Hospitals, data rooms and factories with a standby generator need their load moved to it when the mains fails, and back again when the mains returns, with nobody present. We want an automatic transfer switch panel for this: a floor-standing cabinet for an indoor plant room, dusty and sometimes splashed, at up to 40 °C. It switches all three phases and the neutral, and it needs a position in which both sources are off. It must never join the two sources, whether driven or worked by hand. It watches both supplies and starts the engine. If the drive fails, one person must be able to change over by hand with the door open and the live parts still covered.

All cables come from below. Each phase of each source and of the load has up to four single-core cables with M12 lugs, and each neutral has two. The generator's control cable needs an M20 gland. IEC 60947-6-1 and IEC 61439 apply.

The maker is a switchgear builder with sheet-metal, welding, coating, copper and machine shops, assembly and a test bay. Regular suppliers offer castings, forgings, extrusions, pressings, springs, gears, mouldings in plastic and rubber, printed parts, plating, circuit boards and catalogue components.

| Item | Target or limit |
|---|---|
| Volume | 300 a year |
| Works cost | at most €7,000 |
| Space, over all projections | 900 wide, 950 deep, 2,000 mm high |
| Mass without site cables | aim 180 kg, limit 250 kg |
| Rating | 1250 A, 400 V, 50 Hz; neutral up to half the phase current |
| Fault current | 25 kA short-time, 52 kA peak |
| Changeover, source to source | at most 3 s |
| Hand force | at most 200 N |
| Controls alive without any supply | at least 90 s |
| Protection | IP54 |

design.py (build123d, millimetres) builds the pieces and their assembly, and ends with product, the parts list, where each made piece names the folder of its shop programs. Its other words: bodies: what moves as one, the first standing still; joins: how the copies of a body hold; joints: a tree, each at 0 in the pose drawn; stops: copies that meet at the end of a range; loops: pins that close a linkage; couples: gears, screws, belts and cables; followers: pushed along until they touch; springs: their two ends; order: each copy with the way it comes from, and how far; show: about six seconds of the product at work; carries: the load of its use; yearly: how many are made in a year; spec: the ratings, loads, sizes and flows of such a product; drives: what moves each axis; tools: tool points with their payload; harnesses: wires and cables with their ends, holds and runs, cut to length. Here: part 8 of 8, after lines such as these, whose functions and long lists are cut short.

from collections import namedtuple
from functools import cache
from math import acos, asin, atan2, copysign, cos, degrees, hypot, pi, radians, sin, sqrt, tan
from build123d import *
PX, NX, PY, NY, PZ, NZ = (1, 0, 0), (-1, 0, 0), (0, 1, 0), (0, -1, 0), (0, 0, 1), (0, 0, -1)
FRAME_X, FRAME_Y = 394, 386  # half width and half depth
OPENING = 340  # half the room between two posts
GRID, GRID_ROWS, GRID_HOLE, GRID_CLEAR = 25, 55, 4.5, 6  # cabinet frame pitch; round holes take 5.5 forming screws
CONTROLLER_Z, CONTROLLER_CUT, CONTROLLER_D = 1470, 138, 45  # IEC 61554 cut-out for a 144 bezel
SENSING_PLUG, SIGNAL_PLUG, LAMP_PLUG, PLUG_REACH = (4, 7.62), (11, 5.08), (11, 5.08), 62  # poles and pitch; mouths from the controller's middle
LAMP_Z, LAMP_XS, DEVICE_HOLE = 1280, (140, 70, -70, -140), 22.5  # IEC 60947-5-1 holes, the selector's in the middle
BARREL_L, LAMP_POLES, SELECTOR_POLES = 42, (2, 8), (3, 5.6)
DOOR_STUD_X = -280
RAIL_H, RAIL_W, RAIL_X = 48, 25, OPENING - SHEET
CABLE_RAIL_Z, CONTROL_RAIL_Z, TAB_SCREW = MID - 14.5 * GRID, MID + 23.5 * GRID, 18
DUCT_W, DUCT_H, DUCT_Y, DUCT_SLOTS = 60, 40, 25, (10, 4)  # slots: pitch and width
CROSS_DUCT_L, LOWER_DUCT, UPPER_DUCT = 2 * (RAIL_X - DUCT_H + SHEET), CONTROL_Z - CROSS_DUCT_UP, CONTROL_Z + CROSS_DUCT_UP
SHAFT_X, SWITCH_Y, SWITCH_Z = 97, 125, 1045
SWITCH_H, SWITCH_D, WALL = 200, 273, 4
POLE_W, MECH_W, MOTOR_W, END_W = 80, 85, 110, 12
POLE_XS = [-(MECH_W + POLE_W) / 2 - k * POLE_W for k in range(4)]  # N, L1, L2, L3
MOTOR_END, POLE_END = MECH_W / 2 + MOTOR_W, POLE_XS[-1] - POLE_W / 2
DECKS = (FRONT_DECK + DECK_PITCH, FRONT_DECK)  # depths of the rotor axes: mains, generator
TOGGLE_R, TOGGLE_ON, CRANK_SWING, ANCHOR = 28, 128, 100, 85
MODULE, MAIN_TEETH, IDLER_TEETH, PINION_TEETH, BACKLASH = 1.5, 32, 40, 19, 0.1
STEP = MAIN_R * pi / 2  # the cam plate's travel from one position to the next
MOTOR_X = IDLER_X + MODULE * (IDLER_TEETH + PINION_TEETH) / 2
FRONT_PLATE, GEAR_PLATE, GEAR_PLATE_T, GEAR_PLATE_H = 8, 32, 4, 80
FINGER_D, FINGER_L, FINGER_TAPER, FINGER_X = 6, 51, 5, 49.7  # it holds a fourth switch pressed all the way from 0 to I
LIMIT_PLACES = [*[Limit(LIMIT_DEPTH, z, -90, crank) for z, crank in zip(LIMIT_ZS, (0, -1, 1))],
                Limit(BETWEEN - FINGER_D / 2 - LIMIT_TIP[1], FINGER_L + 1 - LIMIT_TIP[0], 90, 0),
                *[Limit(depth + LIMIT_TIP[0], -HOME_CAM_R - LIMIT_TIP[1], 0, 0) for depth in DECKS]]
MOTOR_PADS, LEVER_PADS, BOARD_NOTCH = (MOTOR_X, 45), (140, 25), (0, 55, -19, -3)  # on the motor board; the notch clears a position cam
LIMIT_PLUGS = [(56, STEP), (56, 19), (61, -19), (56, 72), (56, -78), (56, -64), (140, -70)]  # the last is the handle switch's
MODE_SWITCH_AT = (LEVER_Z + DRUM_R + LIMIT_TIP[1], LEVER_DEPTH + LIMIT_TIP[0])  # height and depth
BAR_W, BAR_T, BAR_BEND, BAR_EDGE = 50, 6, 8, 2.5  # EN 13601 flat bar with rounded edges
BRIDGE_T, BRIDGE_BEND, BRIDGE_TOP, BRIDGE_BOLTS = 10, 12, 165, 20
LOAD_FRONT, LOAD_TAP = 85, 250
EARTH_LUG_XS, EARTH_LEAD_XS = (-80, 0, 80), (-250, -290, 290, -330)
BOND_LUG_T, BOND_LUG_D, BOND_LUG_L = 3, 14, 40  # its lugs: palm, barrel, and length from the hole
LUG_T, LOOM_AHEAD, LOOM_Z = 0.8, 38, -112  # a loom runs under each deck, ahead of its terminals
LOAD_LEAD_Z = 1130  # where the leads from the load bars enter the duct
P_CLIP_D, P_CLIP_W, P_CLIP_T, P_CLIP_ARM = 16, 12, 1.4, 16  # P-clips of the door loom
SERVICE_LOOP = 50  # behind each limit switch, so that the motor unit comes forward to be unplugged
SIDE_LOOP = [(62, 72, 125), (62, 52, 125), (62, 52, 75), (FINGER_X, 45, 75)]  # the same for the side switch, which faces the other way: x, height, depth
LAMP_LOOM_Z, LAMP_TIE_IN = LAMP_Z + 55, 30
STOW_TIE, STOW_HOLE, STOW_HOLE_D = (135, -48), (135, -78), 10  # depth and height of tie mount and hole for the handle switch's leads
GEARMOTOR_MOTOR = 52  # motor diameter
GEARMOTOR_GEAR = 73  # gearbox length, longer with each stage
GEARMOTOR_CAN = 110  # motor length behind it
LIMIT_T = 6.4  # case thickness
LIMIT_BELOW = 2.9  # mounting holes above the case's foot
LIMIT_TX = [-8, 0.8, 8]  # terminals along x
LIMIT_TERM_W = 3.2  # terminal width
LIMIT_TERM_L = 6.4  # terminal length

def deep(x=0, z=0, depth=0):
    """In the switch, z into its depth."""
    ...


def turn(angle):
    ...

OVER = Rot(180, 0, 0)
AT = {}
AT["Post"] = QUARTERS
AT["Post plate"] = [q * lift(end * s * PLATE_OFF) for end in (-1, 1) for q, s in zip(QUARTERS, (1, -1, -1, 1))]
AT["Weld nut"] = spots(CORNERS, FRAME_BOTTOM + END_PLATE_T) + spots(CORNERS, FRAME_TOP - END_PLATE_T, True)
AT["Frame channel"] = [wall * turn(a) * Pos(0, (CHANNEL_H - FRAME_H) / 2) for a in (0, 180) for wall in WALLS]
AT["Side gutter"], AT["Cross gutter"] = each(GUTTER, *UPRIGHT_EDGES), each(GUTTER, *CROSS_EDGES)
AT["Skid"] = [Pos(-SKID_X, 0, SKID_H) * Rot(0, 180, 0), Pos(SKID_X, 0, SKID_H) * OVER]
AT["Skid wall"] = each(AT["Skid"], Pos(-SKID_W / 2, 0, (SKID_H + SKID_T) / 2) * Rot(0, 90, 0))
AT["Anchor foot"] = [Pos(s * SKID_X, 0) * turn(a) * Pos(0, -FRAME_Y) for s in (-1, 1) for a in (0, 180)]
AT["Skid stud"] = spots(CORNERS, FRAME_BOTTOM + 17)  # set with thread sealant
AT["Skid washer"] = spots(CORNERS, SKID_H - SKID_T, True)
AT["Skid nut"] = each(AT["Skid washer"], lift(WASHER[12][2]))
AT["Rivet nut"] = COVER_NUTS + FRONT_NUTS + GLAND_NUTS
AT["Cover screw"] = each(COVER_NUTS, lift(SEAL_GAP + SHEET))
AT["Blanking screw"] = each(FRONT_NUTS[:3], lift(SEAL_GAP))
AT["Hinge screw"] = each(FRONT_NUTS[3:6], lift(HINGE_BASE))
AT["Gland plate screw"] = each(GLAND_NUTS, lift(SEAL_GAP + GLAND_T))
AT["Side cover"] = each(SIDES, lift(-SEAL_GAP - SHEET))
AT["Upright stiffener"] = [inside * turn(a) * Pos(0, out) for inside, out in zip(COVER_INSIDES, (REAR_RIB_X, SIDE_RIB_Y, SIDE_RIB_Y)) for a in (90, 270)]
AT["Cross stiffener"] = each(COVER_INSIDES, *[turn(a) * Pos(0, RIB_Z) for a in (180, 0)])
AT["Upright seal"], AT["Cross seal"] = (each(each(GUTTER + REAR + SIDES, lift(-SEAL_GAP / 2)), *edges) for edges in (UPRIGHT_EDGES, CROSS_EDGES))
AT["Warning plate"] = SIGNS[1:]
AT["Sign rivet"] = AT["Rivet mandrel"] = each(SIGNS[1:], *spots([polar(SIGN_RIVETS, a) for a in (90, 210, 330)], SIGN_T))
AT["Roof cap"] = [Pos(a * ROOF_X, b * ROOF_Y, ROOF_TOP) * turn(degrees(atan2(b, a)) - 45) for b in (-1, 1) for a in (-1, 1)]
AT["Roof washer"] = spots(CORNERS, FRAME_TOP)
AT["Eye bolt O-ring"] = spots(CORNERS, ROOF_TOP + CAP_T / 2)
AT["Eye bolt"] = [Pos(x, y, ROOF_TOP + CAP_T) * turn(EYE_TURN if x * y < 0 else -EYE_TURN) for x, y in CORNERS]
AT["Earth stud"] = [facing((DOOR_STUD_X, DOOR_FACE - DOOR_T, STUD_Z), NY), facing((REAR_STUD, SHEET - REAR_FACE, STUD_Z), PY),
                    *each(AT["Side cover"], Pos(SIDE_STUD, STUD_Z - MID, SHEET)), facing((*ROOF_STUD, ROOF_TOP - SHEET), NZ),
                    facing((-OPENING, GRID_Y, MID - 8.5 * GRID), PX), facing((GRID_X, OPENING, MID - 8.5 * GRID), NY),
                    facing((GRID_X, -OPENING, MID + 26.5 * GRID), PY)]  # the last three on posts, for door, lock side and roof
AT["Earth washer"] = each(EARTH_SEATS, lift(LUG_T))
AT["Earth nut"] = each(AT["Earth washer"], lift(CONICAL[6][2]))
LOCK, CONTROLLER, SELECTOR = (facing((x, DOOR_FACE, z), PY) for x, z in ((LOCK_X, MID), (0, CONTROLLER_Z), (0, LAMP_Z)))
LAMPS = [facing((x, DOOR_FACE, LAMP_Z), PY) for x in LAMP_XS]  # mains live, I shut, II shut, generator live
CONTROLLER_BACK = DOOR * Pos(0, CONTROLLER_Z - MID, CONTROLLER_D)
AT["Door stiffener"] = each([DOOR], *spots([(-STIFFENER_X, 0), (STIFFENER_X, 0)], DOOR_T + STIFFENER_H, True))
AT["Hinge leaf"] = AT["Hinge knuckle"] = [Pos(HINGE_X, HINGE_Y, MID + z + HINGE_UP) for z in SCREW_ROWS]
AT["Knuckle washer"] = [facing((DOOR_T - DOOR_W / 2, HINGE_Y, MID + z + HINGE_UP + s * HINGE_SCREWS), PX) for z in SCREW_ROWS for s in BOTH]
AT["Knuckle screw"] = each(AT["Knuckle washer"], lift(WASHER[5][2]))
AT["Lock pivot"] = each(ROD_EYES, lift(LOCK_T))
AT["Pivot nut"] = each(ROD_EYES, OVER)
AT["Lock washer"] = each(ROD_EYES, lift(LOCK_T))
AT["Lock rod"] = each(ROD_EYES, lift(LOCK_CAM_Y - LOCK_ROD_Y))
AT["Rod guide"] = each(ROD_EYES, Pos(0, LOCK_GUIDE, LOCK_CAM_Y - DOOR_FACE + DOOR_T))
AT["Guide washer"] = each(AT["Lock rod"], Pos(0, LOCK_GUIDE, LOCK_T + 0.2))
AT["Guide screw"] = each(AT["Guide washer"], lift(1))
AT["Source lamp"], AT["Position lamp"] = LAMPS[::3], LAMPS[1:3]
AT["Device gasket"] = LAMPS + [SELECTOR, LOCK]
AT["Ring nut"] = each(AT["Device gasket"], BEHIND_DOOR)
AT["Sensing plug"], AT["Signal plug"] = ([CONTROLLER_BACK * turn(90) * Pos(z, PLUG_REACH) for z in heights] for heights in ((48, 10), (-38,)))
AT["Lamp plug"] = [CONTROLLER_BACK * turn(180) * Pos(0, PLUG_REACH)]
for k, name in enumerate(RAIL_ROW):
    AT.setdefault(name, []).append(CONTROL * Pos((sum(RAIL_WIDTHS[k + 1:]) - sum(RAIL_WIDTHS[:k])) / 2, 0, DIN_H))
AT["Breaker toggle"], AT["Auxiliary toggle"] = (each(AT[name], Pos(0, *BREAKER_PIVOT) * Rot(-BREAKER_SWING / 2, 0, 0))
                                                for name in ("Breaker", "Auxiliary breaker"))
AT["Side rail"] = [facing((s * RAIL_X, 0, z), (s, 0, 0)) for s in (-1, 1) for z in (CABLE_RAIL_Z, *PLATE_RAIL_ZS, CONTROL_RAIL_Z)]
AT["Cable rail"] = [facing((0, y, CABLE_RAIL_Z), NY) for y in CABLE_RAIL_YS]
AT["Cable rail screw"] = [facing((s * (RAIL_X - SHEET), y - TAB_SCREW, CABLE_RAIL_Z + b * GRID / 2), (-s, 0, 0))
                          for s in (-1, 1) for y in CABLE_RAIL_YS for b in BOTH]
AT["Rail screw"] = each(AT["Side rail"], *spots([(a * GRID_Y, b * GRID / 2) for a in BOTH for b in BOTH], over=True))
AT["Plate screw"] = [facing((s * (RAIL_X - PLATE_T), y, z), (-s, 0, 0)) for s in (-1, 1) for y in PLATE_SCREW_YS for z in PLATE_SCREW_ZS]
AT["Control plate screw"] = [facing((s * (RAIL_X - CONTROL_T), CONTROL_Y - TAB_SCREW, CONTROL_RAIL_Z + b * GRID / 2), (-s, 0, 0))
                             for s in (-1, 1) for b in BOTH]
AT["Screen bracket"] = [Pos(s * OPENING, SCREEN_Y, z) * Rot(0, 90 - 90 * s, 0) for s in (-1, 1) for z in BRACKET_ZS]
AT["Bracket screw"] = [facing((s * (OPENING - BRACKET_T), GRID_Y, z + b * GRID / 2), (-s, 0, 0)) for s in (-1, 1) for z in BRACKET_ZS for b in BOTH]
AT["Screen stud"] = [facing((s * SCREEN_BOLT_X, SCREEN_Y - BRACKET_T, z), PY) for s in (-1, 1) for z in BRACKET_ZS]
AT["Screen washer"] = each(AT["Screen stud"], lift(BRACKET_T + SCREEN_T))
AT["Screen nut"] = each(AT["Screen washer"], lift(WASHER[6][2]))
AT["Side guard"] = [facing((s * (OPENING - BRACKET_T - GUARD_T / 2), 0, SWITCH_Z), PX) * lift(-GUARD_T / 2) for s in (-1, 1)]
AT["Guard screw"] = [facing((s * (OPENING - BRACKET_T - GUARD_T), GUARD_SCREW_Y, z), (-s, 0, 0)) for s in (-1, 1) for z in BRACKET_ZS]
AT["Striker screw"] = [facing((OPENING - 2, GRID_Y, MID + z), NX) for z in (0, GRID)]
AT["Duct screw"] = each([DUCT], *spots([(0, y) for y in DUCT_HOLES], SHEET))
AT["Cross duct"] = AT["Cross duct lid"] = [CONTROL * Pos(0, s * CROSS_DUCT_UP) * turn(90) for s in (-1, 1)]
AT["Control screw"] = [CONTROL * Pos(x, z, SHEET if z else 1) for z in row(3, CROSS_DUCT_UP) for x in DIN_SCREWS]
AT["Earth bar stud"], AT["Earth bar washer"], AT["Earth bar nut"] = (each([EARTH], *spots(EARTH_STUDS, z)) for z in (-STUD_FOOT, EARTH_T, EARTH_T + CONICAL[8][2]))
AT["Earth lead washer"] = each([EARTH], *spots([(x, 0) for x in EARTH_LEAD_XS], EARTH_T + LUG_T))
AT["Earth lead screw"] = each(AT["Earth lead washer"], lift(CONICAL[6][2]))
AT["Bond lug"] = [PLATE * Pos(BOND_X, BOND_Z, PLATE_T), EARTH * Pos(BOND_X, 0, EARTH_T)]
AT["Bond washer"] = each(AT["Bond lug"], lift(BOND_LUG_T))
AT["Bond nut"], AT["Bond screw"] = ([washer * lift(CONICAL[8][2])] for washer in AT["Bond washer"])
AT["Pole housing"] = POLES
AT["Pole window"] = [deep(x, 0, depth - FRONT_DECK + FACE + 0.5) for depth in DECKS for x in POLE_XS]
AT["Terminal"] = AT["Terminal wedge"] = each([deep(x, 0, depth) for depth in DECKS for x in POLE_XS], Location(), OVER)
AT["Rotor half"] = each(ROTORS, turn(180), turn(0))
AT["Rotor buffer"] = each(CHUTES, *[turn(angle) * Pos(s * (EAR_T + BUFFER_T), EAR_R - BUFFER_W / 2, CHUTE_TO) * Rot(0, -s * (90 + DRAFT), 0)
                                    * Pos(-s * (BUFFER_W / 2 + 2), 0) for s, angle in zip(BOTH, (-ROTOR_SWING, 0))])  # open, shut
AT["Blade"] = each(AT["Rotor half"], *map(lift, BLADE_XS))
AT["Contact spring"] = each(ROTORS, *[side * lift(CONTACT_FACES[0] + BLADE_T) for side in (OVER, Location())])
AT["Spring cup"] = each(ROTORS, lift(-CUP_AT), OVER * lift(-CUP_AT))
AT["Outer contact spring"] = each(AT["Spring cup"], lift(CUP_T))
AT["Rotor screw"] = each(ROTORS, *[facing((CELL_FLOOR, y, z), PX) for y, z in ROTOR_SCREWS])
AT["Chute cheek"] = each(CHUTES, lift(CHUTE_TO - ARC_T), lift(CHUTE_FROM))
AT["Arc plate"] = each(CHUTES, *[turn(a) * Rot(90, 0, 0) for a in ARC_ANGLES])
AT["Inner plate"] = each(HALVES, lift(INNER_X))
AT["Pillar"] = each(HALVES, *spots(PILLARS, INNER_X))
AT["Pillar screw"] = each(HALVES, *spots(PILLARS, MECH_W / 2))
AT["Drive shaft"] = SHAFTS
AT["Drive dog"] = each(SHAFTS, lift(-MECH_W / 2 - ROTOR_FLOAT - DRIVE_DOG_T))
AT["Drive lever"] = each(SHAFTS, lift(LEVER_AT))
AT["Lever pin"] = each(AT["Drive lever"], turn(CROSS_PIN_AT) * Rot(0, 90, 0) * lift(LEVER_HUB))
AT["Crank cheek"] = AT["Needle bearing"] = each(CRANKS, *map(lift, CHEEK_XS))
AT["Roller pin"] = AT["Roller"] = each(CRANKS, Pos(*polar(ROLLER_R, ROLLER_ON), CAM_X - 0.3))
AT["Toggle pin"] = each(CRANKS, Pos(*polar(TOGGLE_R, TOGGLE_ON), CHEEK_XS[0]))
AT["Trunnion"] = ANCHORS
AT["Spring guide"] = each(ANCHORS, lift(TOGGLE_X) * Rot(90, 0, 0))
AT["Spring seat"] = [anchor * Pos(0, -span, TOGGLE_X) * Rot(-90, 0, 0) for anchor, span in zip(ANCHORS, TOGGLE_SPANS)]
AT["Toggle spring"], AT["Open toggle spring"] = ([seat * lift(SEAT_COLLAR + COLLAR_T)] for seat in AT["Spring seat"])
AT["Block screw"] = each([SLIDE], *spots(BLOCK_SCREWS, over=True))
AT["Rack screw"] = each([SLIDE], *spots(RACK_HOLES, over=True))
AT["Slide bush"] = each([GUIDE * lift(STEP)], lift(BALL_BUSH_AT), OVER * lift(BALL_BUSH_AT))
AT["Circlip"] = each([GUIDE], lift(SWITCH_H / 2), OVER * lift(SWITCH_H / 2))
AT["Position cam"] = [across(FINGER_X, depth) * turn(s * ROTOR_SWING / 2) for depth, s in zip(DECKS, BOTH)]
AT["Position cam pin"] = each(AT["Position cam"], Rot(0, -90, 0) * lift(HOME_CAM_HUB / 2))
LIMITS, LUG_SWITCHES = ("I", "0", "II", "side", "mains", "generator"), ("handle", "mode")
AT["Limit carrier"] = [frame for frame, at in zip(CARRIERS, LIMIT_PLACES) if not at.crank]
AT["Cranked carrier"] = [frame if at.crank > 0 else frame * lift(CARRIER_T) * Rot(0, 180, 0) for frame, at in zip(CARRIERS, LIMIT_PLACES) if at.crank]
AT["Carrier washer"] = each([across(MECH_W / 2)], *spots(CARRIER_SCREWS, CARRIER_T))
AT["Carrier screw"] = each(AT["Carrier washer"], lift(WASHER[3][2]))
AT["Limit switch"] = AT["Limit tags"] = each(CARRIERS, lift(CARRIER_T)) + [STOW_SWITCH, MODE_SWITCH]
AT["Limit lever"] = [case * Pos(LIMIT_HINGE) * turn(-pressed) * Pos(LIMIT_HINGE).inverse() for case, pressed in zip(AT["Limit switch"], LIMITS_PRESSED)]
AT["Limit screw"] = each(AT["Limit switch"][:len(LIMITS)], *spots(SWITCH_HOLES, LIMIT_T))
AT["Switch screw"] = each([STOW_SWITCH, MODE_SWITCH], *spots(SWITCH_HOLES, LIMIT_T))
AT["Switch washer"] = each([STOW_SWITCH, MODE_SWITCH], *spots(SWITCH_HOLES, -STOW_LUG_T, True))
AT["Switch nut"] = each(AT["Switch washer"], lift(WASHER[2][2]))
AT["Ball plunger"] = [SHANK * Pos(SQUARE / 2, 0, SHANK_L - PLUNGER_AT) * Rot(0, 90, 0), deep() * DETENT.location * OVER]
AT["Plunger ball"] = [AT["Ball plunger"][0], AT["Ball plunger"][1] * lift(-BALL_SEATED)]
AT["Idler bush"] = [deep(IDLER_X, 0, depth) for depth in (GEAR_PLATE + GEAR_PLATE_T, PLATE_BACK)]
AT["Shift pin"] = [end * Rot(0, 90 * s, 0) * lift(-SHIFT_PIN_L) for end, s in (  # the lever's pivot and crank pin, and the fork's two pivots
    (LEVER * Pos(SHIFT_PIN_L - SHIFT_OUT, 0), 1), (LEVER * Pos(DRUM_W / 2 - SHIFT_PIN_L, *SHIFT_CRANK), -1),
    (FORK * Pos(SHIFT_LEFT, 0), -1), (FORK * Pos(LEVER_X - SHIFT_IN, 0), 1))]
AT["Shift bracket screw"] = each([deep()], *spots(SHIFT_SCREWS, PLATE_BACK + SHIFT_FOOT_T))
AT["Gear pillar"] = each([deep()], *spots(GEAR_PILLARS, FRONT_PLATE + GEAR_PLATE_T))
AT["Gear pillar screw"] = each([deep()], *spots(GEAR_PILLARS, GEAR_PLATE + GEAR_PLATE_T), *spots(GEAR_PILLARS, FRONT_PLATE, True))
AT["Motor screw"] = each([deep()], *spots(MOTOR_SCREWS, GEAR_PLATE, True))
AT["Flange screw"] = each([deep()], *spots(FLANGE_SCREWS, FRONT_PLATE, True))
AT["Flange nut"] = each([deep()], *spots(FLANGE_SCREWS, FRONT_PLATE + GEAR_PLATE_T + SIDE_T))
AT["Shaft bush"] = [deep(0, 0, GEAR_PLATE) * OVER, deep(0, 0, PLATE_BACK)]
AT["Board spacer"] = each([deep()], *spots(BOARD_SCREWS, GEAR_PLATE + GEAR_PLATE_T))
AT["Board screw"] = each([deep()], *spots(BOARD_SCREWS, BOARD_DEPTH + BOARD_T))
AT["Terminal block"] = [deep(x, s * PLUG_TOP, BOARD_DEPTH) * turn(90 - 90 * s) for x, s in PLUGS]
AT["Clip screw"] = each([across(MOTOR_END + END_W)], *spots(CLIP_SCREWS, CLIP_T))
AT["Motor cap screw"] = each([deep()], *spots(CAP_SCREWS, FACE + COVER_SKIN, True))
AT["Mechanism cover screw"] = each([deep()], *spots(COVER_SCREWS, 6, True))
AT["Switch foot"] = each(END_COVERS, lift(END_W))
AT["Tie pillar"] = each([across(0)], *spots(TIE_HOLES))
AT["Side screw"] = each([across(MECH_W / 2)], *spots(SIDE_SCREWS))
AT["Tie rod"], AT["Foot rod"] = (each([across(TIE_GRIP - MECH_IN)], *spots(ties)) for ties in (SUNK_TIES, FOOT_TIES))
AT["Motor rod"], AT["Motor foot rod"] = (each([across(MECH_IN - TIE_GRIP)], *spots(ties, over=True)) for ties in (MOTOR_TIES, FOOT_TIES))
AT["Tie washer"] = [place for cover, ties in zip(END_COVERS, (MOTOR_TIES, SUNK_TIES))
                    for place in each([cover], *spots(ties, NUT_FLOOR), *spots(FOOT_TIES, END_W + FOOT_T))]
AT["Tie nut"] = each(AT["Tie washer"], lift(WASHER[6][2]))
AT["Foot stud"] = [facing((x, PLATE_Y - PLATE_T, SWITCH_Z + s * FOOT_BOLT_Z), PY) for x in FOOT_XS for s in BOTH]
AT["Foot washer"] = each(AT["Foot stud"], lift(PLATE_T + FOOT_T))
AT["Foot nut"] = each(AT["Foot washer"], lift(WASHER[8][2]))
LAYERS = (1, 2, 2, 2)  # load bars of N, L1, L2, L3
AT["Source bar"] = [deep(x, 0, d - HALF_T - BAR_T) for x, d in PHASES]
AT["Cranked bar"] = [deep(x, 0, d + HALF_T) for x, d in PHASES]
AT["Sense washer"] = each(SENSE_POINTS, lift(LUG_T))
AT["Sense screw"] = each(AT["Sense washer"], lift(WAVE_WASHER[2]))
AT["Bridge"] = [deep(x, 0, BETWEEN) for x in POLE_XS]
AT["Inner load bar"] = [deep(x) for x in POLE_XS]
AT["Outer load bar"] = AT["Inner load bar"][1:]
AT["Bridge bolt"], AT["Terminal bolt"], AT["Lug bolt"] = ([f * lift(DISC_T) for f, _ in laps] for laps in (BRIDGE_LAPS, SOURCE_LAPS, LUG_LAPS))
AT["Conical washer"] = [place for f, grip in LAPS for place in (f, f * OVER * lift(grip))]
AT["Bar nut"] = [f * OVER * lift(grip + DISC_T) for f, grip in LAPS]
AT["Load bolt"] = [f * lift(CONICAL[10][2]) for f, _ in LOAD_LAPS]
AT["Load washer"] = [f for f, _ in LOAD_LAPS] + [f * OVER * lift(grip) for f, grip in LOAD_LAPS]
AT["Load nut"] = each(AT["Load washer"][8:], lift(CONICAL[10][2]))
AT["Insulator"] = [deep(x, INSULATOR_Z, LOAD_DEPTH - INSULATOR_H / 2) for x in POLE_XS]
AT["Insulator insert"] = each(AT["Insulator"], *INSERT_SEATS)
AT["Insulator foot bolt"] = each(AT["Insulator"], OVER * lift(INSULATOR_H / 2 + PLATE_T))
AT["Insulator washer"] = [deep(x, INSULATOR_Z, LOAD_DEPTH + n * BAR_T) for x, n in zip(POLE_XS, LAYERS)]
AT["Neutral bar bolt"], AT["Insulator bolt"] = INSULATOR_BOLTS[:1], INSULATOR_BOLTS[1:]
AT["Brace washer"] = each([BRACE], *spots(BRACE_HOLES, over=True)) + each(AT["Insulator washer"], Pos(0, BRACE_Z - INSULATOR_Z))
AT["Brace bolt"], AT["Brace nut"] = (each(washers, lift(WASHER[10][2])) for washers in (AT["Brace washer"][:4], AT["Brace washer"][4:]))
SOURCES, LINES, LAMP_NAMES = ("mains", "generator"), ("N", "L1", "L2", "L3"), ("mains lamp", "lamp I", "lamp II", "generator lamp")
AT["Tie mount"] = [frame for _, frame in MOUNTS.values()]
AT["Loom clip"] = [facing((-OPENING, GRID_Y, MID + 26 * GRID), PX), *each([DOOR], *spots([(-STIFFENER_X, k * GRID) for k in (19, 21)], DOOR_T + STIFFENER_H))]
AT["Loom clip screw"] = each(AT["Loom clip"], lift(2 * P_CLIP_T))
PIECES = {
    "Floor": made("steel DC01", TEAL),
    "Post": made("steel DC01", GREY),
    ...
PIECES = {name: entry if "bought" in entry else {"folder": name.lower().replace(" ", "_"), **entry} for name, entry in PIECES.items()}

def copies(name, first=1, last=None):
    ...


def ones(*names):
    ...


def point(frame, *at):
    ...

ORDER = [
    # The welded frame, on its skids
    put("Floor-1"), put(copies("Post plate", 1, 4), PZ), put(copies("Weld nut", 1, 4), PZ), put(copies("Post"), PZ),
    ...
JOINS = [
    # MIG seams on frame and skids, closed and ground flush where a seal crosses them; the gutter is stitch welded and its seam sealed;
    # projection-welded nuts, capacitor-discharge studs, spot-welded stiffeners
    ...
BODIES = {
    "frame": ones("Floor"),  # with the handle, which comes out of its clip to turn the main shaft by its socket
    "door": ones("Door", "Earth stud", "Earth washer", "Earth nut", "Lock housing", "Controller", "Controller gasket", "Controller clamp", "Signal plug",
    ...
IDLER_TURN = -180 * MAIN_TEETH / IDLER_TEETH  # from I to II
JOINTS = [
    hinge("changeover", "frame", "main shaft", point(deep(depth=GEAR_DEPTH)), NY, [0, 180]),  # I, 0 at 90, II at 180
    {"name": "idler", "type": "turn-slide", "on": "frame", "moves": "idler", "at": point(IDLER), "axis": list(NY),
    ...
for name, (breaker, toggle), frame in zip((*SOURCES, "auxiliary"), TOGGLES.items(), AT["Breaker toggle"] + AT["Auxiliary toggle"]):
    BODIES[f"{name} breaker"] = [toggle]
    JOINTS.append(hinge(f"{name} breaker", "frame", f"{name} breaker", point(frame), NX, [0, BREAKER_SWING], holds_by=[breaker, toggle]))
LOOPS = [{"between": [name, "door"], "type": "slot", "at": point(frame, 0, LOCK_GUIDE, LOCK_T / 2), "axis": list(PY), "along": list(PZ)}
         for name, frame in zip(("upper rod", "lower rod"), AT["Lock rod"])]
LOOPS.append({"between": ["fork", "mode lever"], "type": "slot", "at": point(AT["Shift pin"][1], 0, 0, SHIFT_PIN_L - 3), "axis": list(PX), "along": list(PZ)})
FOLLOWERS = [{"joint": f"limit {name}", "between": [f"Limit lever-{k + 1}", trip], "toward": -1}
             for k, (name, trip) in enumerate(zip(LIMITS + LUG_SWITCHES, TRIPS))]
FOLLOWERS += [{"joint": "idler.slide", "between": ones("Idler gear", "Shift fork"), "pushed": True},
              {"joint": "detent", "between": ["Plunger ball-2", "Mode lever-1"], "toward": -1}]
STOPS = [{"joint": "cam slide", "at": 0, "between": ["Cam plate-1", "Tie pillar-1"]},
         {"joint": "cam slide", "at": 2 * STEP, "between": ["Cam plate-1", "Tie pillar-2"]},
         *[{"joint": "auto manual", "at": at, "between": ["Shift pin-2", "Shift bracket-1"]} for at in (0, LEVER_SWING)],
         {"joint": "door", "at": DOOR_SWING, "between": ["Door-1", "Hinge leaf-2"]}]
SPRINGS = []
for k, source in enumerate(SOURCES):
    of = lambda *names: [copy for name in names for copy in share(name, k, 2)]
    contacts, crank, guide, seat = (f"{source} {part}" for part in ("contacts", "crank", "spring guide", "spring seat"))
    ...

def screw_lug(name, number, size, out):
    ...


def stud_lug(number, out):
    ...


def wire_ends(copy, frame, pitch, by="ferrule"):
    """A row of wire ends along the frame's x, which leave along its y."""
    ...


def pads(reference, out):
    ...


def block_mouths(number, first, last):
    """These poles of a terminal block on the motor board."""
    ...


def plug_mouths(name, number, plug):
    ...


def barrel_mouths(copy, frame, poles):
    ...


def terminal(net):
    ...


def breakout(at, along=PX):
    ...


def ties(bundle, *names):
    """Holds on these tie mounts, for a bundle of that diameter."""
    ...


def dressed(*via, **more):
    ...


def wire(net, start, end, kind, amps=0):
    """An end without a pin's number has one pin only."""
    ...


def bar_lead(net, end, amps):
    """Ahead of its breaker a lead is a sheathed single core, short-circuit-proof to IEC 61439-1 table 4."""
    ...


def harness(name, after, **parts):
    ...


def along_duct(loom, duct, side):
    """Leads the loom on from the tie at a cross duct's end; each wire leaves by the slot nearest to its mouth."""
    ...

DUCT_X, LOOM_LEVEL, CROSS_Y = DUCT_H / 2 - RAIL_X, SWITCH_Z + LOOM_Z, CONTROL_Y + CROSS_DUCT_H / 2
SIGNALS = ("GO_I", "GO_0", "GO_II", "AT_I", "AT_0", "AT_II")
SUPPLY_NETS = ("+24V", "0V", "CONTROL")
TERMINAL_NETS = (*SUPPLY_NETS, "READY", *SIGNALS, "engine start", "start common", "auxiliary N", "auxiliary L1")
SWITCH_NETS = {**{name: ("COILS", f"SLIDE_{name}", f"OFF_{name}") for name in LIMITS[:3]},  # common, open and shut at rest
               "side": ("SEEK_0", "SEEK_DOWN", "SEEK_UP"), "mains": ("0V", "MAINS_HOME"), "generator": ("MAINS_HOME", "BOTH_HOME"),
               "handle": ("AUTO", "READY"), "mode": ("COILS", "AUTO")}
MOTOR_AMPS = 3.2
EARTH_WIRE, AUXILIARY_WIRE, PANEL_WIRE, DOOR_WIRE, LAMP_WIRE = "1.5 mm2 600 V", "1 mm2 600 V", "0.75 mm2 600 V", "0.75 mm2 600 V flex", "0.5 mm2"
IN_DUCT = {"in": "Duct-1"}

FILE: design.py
def switch_loom():
    """From the motor unit, the bars and the earth bar up the duct, to the lower mouths on the rail."""
    loom = harness("Switch loom", "Duct screw-1", cables=[], ends={
        "command": block_mouths(2, 1, len(SIGNALS)), "supply": block_mouths(3, 2, 6), "earth bar": screw_lug("Earth lead screw", 4, 6, PZ)})
    loom["wires"] += [
        wire("READY", terminal("READY"), "supply.1", PANEL_WIRE, 0.05),
        *[wire(net, terminal(net), f"supply.{pin}", PANEL_WIRE, amps) for pin, net, amps in zip((2, 3, 4), SUPPLY_NETS, (MOTOR_AMPS, MOTOR_AMPS, 0.1))],
        *[wire(net, terminal(net), f"command.{pin}", PANEL_WIRE, 0.05) for pin, net in enumerate(SIGNALS, 1)],
        *[wire(f"control {line}", f"Supply relay-1 pole {pole}", f"Power supply-1 pole {pole}", PANEL_WIRE, 1) for pole, line in enumerate(LINES[:2], 1)],
        wire("PE", "Earth terminal-1 pole 1", "Power supply-1 pole 3", EARTH_WIRE), wire("PE", "Earth terminal-3 pole 1", "supply.5", EARTH_WIRE),
        wire("PE", "earth bar", "Earth terminal-2 pole 1", "2.5 mm2 600 V")]
    loom["holds"] |= {"motor": breakout(point(deep(45, -140, 32))), "duct": breakout((DUCT_X, DUCT_Y, LOOM_LEVEL + 35), PZ),
                      "load": breakout((DUCT_X, DUCT_Y, LOAD_LEAD_Z + 35), PZ)}
    loom["runs"] += [dressed("supply", 0, point(deep(95, -138, 38)), "motor"), dressed("command", 0, "motor"),
                     dressed("motor", 0, point(deep(-30, -122, 22)), "generator tie 1", cover="ties"),
                     dressed("duct", 0, "load", 0, [DUCT_X, DUCT_Y - 16, LOWER_DUCT], "Cross duct-1 tie", **IN_DUCT)]
    for k, source in enumerate(SOURCES):  # sensing leads, tied under their deck
        depth = DECKS[k] - LOOM_AHEAD
        for pole, (line, x) in enumerate(zip(LINES, POLE_XS)):
            name = f"{source} {line}"
            loom["ends"][name] = screw_lug("Sense screw", 3 * k + pole, 4, (0.8, 0, 0.6)) if pole else screw_lug("Sense screw", 7 + k, 4, NX)
            bends = [deep(x + 20, -135, depth + 8), deep(x, LOOM_Z - 7, depth + 3)] if pole else [deep(x - 45, LOOM_Z + 1, depth + 9)]
            loom["runs"].append(dressed(name, 0, *map(point, bends), f"{source} tie {pole // 2 + 1}"))
            loom["cables"].append(bar_lead(name, f"Breaker-{k + 1} pole {pole + 1}", 1))
        loom["holds"] |= ties(15, f"{source} tie 1", f"{source} tie 2")
        loom["runs"].append(dressed(f"{source} tie 1", 0, f"{source} tie 2", 0, [DUCT_X, SWITCH_Y - depth, LOOM_LEVEL], [DUCT_X, DUCT_Y, LOOM_LEVEL], "duct",
                                    cover="ties"))
    for pole, (line, x, layers) in enumerate(zip(LINES[:2], POLE_XS, LAYERS), 1):  # auxiliary leads, tied on top of the rear deck
        name = f"load {line}"
        loom["ends"][name] = screw_lug("Sense screw", 8 + pole, 4, NX)
        bends = [deep(x - POLE_W / 2, BRIDGE_TOP + layers * BAR_T + 2, LOAD_TAP), deep(x - POLE_W, SWITCH_H / 2 + 8, LOAD_TAP)]
        loom["runs"].append(dressed(name, 0, *map(point, bends), f"load tie {pole}"))
        loom["cables"].append(bar_lead(name, f"Auxiliary breaker-1 pole {pole}", 6))
    loom["holds"] |= ties(9, "load tie 1", "load tie 2", "load tie 3")
    loom["runs"].append(dressed("load tie 1", 0, "load tie 2", 0, "load tie 3", 0, point(deep(POLE_END - 30, SWITCH_H / 2 + 8, LOAD_TAP)),
                                [DUCT_X, DUCT_Y - DUCT_W, LOAD_LEAD_Z], [DUCT_X, DUCT_Y, LOAD_LEAD_Z], "load", cover="ties"))
    # the earth wire is tied through the holes of the lowest side rail
    under_rail = [[-RAIL_X - 5, y, CABLE_RAIL_Z - RAIL_H / 2 - 2.2] for y in (DUCT_Y, -2.5 * GRID, -11.5 * GRID)]
    loom["holds"] |= {f"rail tie {k}": {"tie": "Side rail-1", **breakout(under_rail[k], NY)} for k in (1, 2)}
    loom["runs"] += [dressed("duct", 0, [DUCT_X, DUCT_Y, under_rail[0][2] - 4], "rail tie 1", **IN_DUCT),
                     dressed("rail tie 1", 0, "rail tie 2", 0, [EARTH_LEAD_XS[3], 15 - OPENING, under_rail[0][2] - 8], "earth bar")]
    along_duct(loom, "Cross duct-1", -1)
    return loom

def door_loom():
    """From the upper mouths on the rail, in a hanging loop past the hinges to the controller."""
    loom = harness("Door loom", "Loom clip-1", ends={
        **{f"{source} sensing": plug_mouths("Sensing plug", k + 1, SENSING_PLUG) for k, source in enumerate(SOURCES)},
        "signals": plug_mouths("Signal plug", 1, SIGNAL_PLUG)})
    for k, source in enumerate(SOURCES):
        for pole, line in enumerate(LINES, 1):
            net, breaker = f"protected {source} {line}", f"Breaker-{k + 1} pole {pole}"
            loom["wires"].append(wire(net, breaker, f"{source} sensing.{pole}", DOOR_WIRE, 0.01))
            if line in LINES[:2]:
                loom["wires"].append(wire(net, breaker, f"Supply relay-1 pole {2 * k + pole}", DOOR_WIRE, 1))
    for pin, net in enumerate(SUPPLY_NETS[:2], 1):  # the power supply has two mouths for each
        loom["wires"] += [wire(net, f"Power supply-1 pole {2 * pin - 1}", f"Buffer module-1 pole {pin}", DOOR_WIRE, 1),
                          wire(net, f"Power supply-1 pole {2 * pin}", terminal(net), DOOR_WIRE, MOTOR_AMPS)]
    buffered = (("CONTROL", "signals.1"), ("CONTROL", terminal("CONTROL")), ("0V", "signals.2"))
    loom["wires"] += [wire(net, f"Buffer module-1 pole {pole}", end, DOOR_WIRE, 0.4) for pole, (net, end) in enumerate(buffered, 3)]
    loom["wires"] += [wire(net, terminal(net), f"signals.{pin}", DOOR_WIRE, 0.4) for pin, net in enumerate(TERMINAL_NETS[len(SUPPLY_NETS):-2], 3)]
    loom["wires"] += [wire(net, f"Auxiliary breaker-1 pole {pole}", terminal(net), AUXILIARY_WIRE, 6) for pole, net in enumerate(TERMINAL_NETS[-2:], 1)]
    loom["holds"] |= {name: {"by": copy, **breakout(point(frame, -P_CLIP_ARM, 0, P_CLIP_D / 2 + P_CLIP_T), PZ)}
                      for name, copy, frame in zip(("post", "door 1", "door 2"), copies("Loom clip"), AT["Loom clip"])}
    loom["holds"]["controller"] = breakout(point(CONTROLLER_BACK, -2 * PLUG_REACH, 0, 5))
    loom["runs"] += [{"via": ["Cross duct-2 tie", 432, [15 - OPENING, FRAME_Y / 2, UPPER_DUCT - 10], "post", 480,
                              [DOOR_STUD_X, FRAME_Y - 50, CONTROLLER_Z - 210], "door 1"], "cover": "spiral"},
                     dressed("door 1", 0, "door 2", 0, [*loom["holds"]["door 2"]["at"][:2], CONTROLLER_Z], "controller", cover="spiral"),
                     *[dressed("controller", 0, name) for name in loom["ends"]]]
    along_duct(loom, "Cross duct-2", 1)
    return loom


def lamp_loom():
    """From the controller's lower plug to both sides; its pins follow the order in which lamps and selector stand."""
    loom = harness("Lamp loom", "Controller clamp-1", holds={"fork": breakout(point(SELECTOR, 0, LAMP_LOOM_Z + 30 - LAMP_Z, 6 - BARREL_L), PZ)},
                   ends={"controller": plug_mouths("Lamp plug", 1, LAMP_PLUG), "selector": barrel_mouths("Selector body-1", SELECTOR, SELECTOR_POLES)},
                   runs=[dressed("controller", 0, "fork", 0, "selector")])
    loom["holds"] |= ties(4, *[f"{name} tie" for name in LAMP_NAMES])
    lamp_pins = [(net, f"{name}.{pin}") for name in LAMP_NAMES for pin, net in enumerate((name, "0V"), 1)]
    lamp_pins[4:4] = [(net, f"selector.{pin}") for pin, net in enumerate(("force I", "0V", "force II"), 1)]
    loom["wires"] += [wire(net, f"controller.{pin}", end, LAMP_WIRE, 0.02) for pin, (net, end) in enumerate(lamp_pins, 1)]
    lamp_line = loom["holds"]["lamp I tie"]["at"][1:]
    for name, copy, frame, x in zip(LAMP_NAMES, ("Source lamp-1", *copies("Position lamp"), "Source lamp-2"), LAMPS, LAMP_XS):
        loom["ends"][name] = barrel_mouths(copy, frame, LAMP_POLES)
        loom["runs"].append(dressed(f"{name} tie", 0, [x, *lamp_line], name))
    loom["runs"] += [dressed("fork", 0, [0, *lamp_line], f"{inner} tie", 0, f"{outer} tie") for inner, outer in zip(LAMP_NAMES[1:3], LAMP_NAMES[::3])]
    return loom


def motor_leads():
    tags = GEAR_PLATE + GEAR_PLATE_T + GEARMOTOR_GEAR + GEARMOTOR_CAN + 6
    return harness(
        "Motor leads", "Board screw-1",
        wires=[["MOTOR_A", "board.1", "motor.1", "0.5 mm2 red", MOTOR_AMPS], ["MOTOR_B", "board.2", "motor.2", "0.5 mm2 black", MOTOR_AMPS]],
        ends={"board": pads("J4", NY), "motor": wire_ends("Gearmotor-1", deep(MOTOR_X, 0, tags) * Rot(90, 0, 0), 0.66 * GEARMOTOR_MOTOR, "solder")},
        runs=[dressed("board", 0, point(deep(*MOTOR_PADS, tags + 35)), point(deep(MOTOR_X, 0, tags + 35)), "motor")])


def tag_ends(name, sideways=False):
    """A microswitch's wired tags; the wires leave along them, or sideways from their eyes."""
    k, xs = (LIMITS + LUG_SWITCHES).index(name), LIMIT_TX[:len(SWITCH_NETS[name])]
    tips = AT["Limit tags"][k] * Pos((xs[0] + xs[-1]) / 2, -LIMIT_BELOW - LIMIT_TERM_L, LIMIT_T / 2)
    frame = tips * Pos(0, 2.2, LIMIT_TERM_W / 2) * Rot(90, 0, 0) if sideways else tips * OVER
    return wire_ends(f"Limit tags-{k + 1}", frame, (xs[-1] - xs[0]) / (len(xs) - 1), "solder")


def switch_wires(name):
    return [[net, f"board.{pin}", f"switch.{pin}", f"AWG22 {colour}", 0.05] for pin, net, colour in zip((1, 2, 3), SWITCH_NETS[name], ("white", "brown", "violet"))]


def socket(name):
    return {**pads(f"J{(LIMITS + LUG_SWITCHES).index(name) + 6}", NY), "keyed": f"marked {name} on plug and board"}


def limit_leads():
    """From the board's sockets, in a service loop that keeps clear of the position cams, to the switches on the side plate."""
    for name, at, (x, z) in zip(LIMITS, LIMIT_PLACES, LIMIT_PLUGS):
        back = at.depth + LIMIT_BELOW + LIMIT_TERM_L + SERVICE_LOOP
        if name == "side":
            loop = SIDE_LOOP
        elif name in SOURCES:
            back, under = at.depth + SERVICE_LOOP - 10, at.z - 22
            loop = [(x, z, at.depth + 20), (x + 14, z, back), (FINGER_X, under, back), (FINGER_X, under, at.depth + 4)]
        elif at.crank:
            loop = [(63, z, back), (63, at.z, back), (63, at.z, at.depth + 28), (FINGER_X, at.z, at.depth + 22)]
        else:
            loop = [(FINGER_X + 12, at.z, back), (FINGER_X, at.z, back)]
        yield harness(f"Limit {name} leads", "Carrier screw-1", ends={"board": socket(name), "switch": tag_ends(name)}, wires=switch_wires(name),
                      runs=[dressed("board", 0, *[point(deep(*bend)) for bend in loop], "switch")])


def mode_leads():
    return harness("Mode switch leads", "Board screw-1", ends={"board": pads("J5", PY), "switch": tag_ends("mode")}, wires=switch_wires("mode"),
                   runs=[dressed("board", 0, point(deep(*LEVER_PADS, MODE_SWITCH_AT[1] + 4)), "switch")])


def handle_leads():
    """From the switch under the stowed handle, through the end cover and in a service loop to the board."""
    (depth, z), (x, level) = STOW_HOLE, LIMIT_PLUGS[-1]
    loop = [(MOTOR_END + END_W, z, depth), (x, z, depth), (x, z, depth + SERVICE_LOOP), (x, level + 6, depth + SERVICE_LOOP)]
    return harness("Handle switch leads", "@motor end cover", holds=ties(4, "handle tie"), wires=switch_wires("handle"),
                   ends={"board": socket("handle"), "switch": tag_ends("handle", sideways=True)},
                   runs=[dressed("switch", 0, "handle tie", 0, *[point(deep(*bend)) for bend in loop], "board")])


def earth_lead(name, stud, out, length, frame_end, *bends):
    """From the stud on a cover or the door, with slack for taking that off."""
    return harness(f"{name} earth lead", "Cable rail screw-1", runs=[["stud", length, *bends, "frame"]], wires=[wire("PE", "stud", "frame", "6 mm2 flex")],
                   ends={"stud": stud_lug(stud, out), "frame": frame_end})


HARNESSES = [
    switch_loom(), door_loom(), lamp_loom(), motor_leads(), *limit_leads(), mode_leads(), handle_leads(),
    earth_lead("Door", 1, NZ, 280, stud_lug(6, NZ)),
    earth_lead("Rear cover", 2, NZ, 400, screw_lug("Earth lead screw", 1, 6, PZ)),
    earth_lead("Hinge side", 3, NY, 480, screw_lug("Earth lead screw", 2, 6, PZ), [EARTH_LEAD_XS[1] - 20, 25 - OPENING, CABLE_RAIL_Z + 60]),
    earth_lead("Lock side", 4, NZ, 260, stud_lug(7, NZ)),
    earth_lead("Roof", 5, NX, 280, stud_lug(8, NX)),
    earth_lead("Gland plate", 9, NY, 260, screw_lug("Earth lead screw", 3, 6, NZ)),
    harness("Mounting plate earth lead", "Plate screw-1", wires=[wire("PE", "plate", "bar", "50 mm2 flex")],  # 15 kA for 0.2 s
            ends={name: wire_ends(copy, frame * Pos(0, -BOND_LUG_L, BOND_LUG_D / 2) * turn(180), BOND_LUG_D)
                  for name, copy, frame in zip(("plate", "bar"), copies("Bond lug"), AT["Bond lug"])},
            runs=[dressed("plate", 0, point(AT["Bond lug"][0], 0, -100, BOND_LUG_D / 2), point(AT["Bond lug"][1], 0, -300, BOND_LUG_D / 2), "bar")]),
]

product = {
    "name": "Automatic transfer switch panel, 1250 A",
    "yearly": 300,
    "pieces": PIECES,
    "bodies": BODIES,
    "joins": JOINS,
    "joints": JOINTS,
    "stops": STOPS,
    "loops": LOOPS,
    "followers": FOLLOWERS,
    "springs": SPRINGS,
    # as coupled for automatic; in manual the idler is out of the main gear, and idler and motor stand still
    "couples": [{"follows": "changeover", "drive": "idler.turn", "ratio": -IDLER_TEETH / MAIN_TEETH, "between": ones("Main gear", "Idler gear")},
                {"follows": "motor", "drive": "idler.turn", "ratio": -IDLER_TEETH / PINION_TEETH, "between": ones("Pinion", "Idler gear")},
                {"follows": "cam slide", "drive": "changeover", "ratio": STEP / 90, "between": ones("Rack", "Main gear")}],
    # 24 N m at 18 rpm through 19 : 40, at 97.5% a mesh; the peak is at the power supply's limit of 5 A.
    # At the main shaft that is 38.4 and 60 N m at 64 degrees a second. The toggles ask for 33 N m.
    "drives": [{"joint": "idler.turn", "by": ones("Gearmotor", "Gearmotor shaft"), "rated": 49, "peak": 77, "speed": 51.3, "brake": False}],
    "carries": [{"on": copies("Cable rail"), "newtons": 1000}],  # the site's cables
    "harnesses": HARNESSES,
    "order": ORDER,
    "show": [{"move": {"lock": 90}, "seconds": 0.5}, {"move": {"door": 115}, "seconds": 1.5},
             {"move": {"selector": 45, "idler.turn": IDLER_TURN}, "seconds": 2.9}, {"move": {"generator crank": CRANK_SWING}, "seconds": 0.2},
             {"move": {"selector": 0, "idler.turn": 0}, "seconds": 2.9}, {"move": {"mains crank": 0}, "seconds": 0.2}],
    "spec": {"size": [800, None, None], "grams": 180000,
             "volts": 400, "amps": 1250, "hz": 50, "ka": 25, "bil_kv": 8, "watts_lost": 350, "cooling": "AN", "ip": "IP54",  # design values, not yet type tested
             "work": [{"drive": "idler.turn", "by": "motor", "out": "cam slide", "travel": 2 * STEP, "newtons": 1200, "rated": 49000}],
             "swap": {"pull": list(PY), "grip": "Lock handle-1", "release": "lock", "live": False, "tools": True},  # the door; the switch is fixed
             "mates": [["DIN rail-1", "DIN rail"], ["Breaker-1", "DIN foot"], ["Gland plate-1", "gland hole M20"],
                       ["Door-1", "22 mm hole", point(LAMPS[0]), list(PY)], ["Door-1", "cutout 144", point(CONTROLLER), list(PY)],
                       ["Outer load bar-1", "bar end 50"], ["Inner load bar-1", "bar end 50"], ["Lug bolt-4", "stud M12"]]},
}
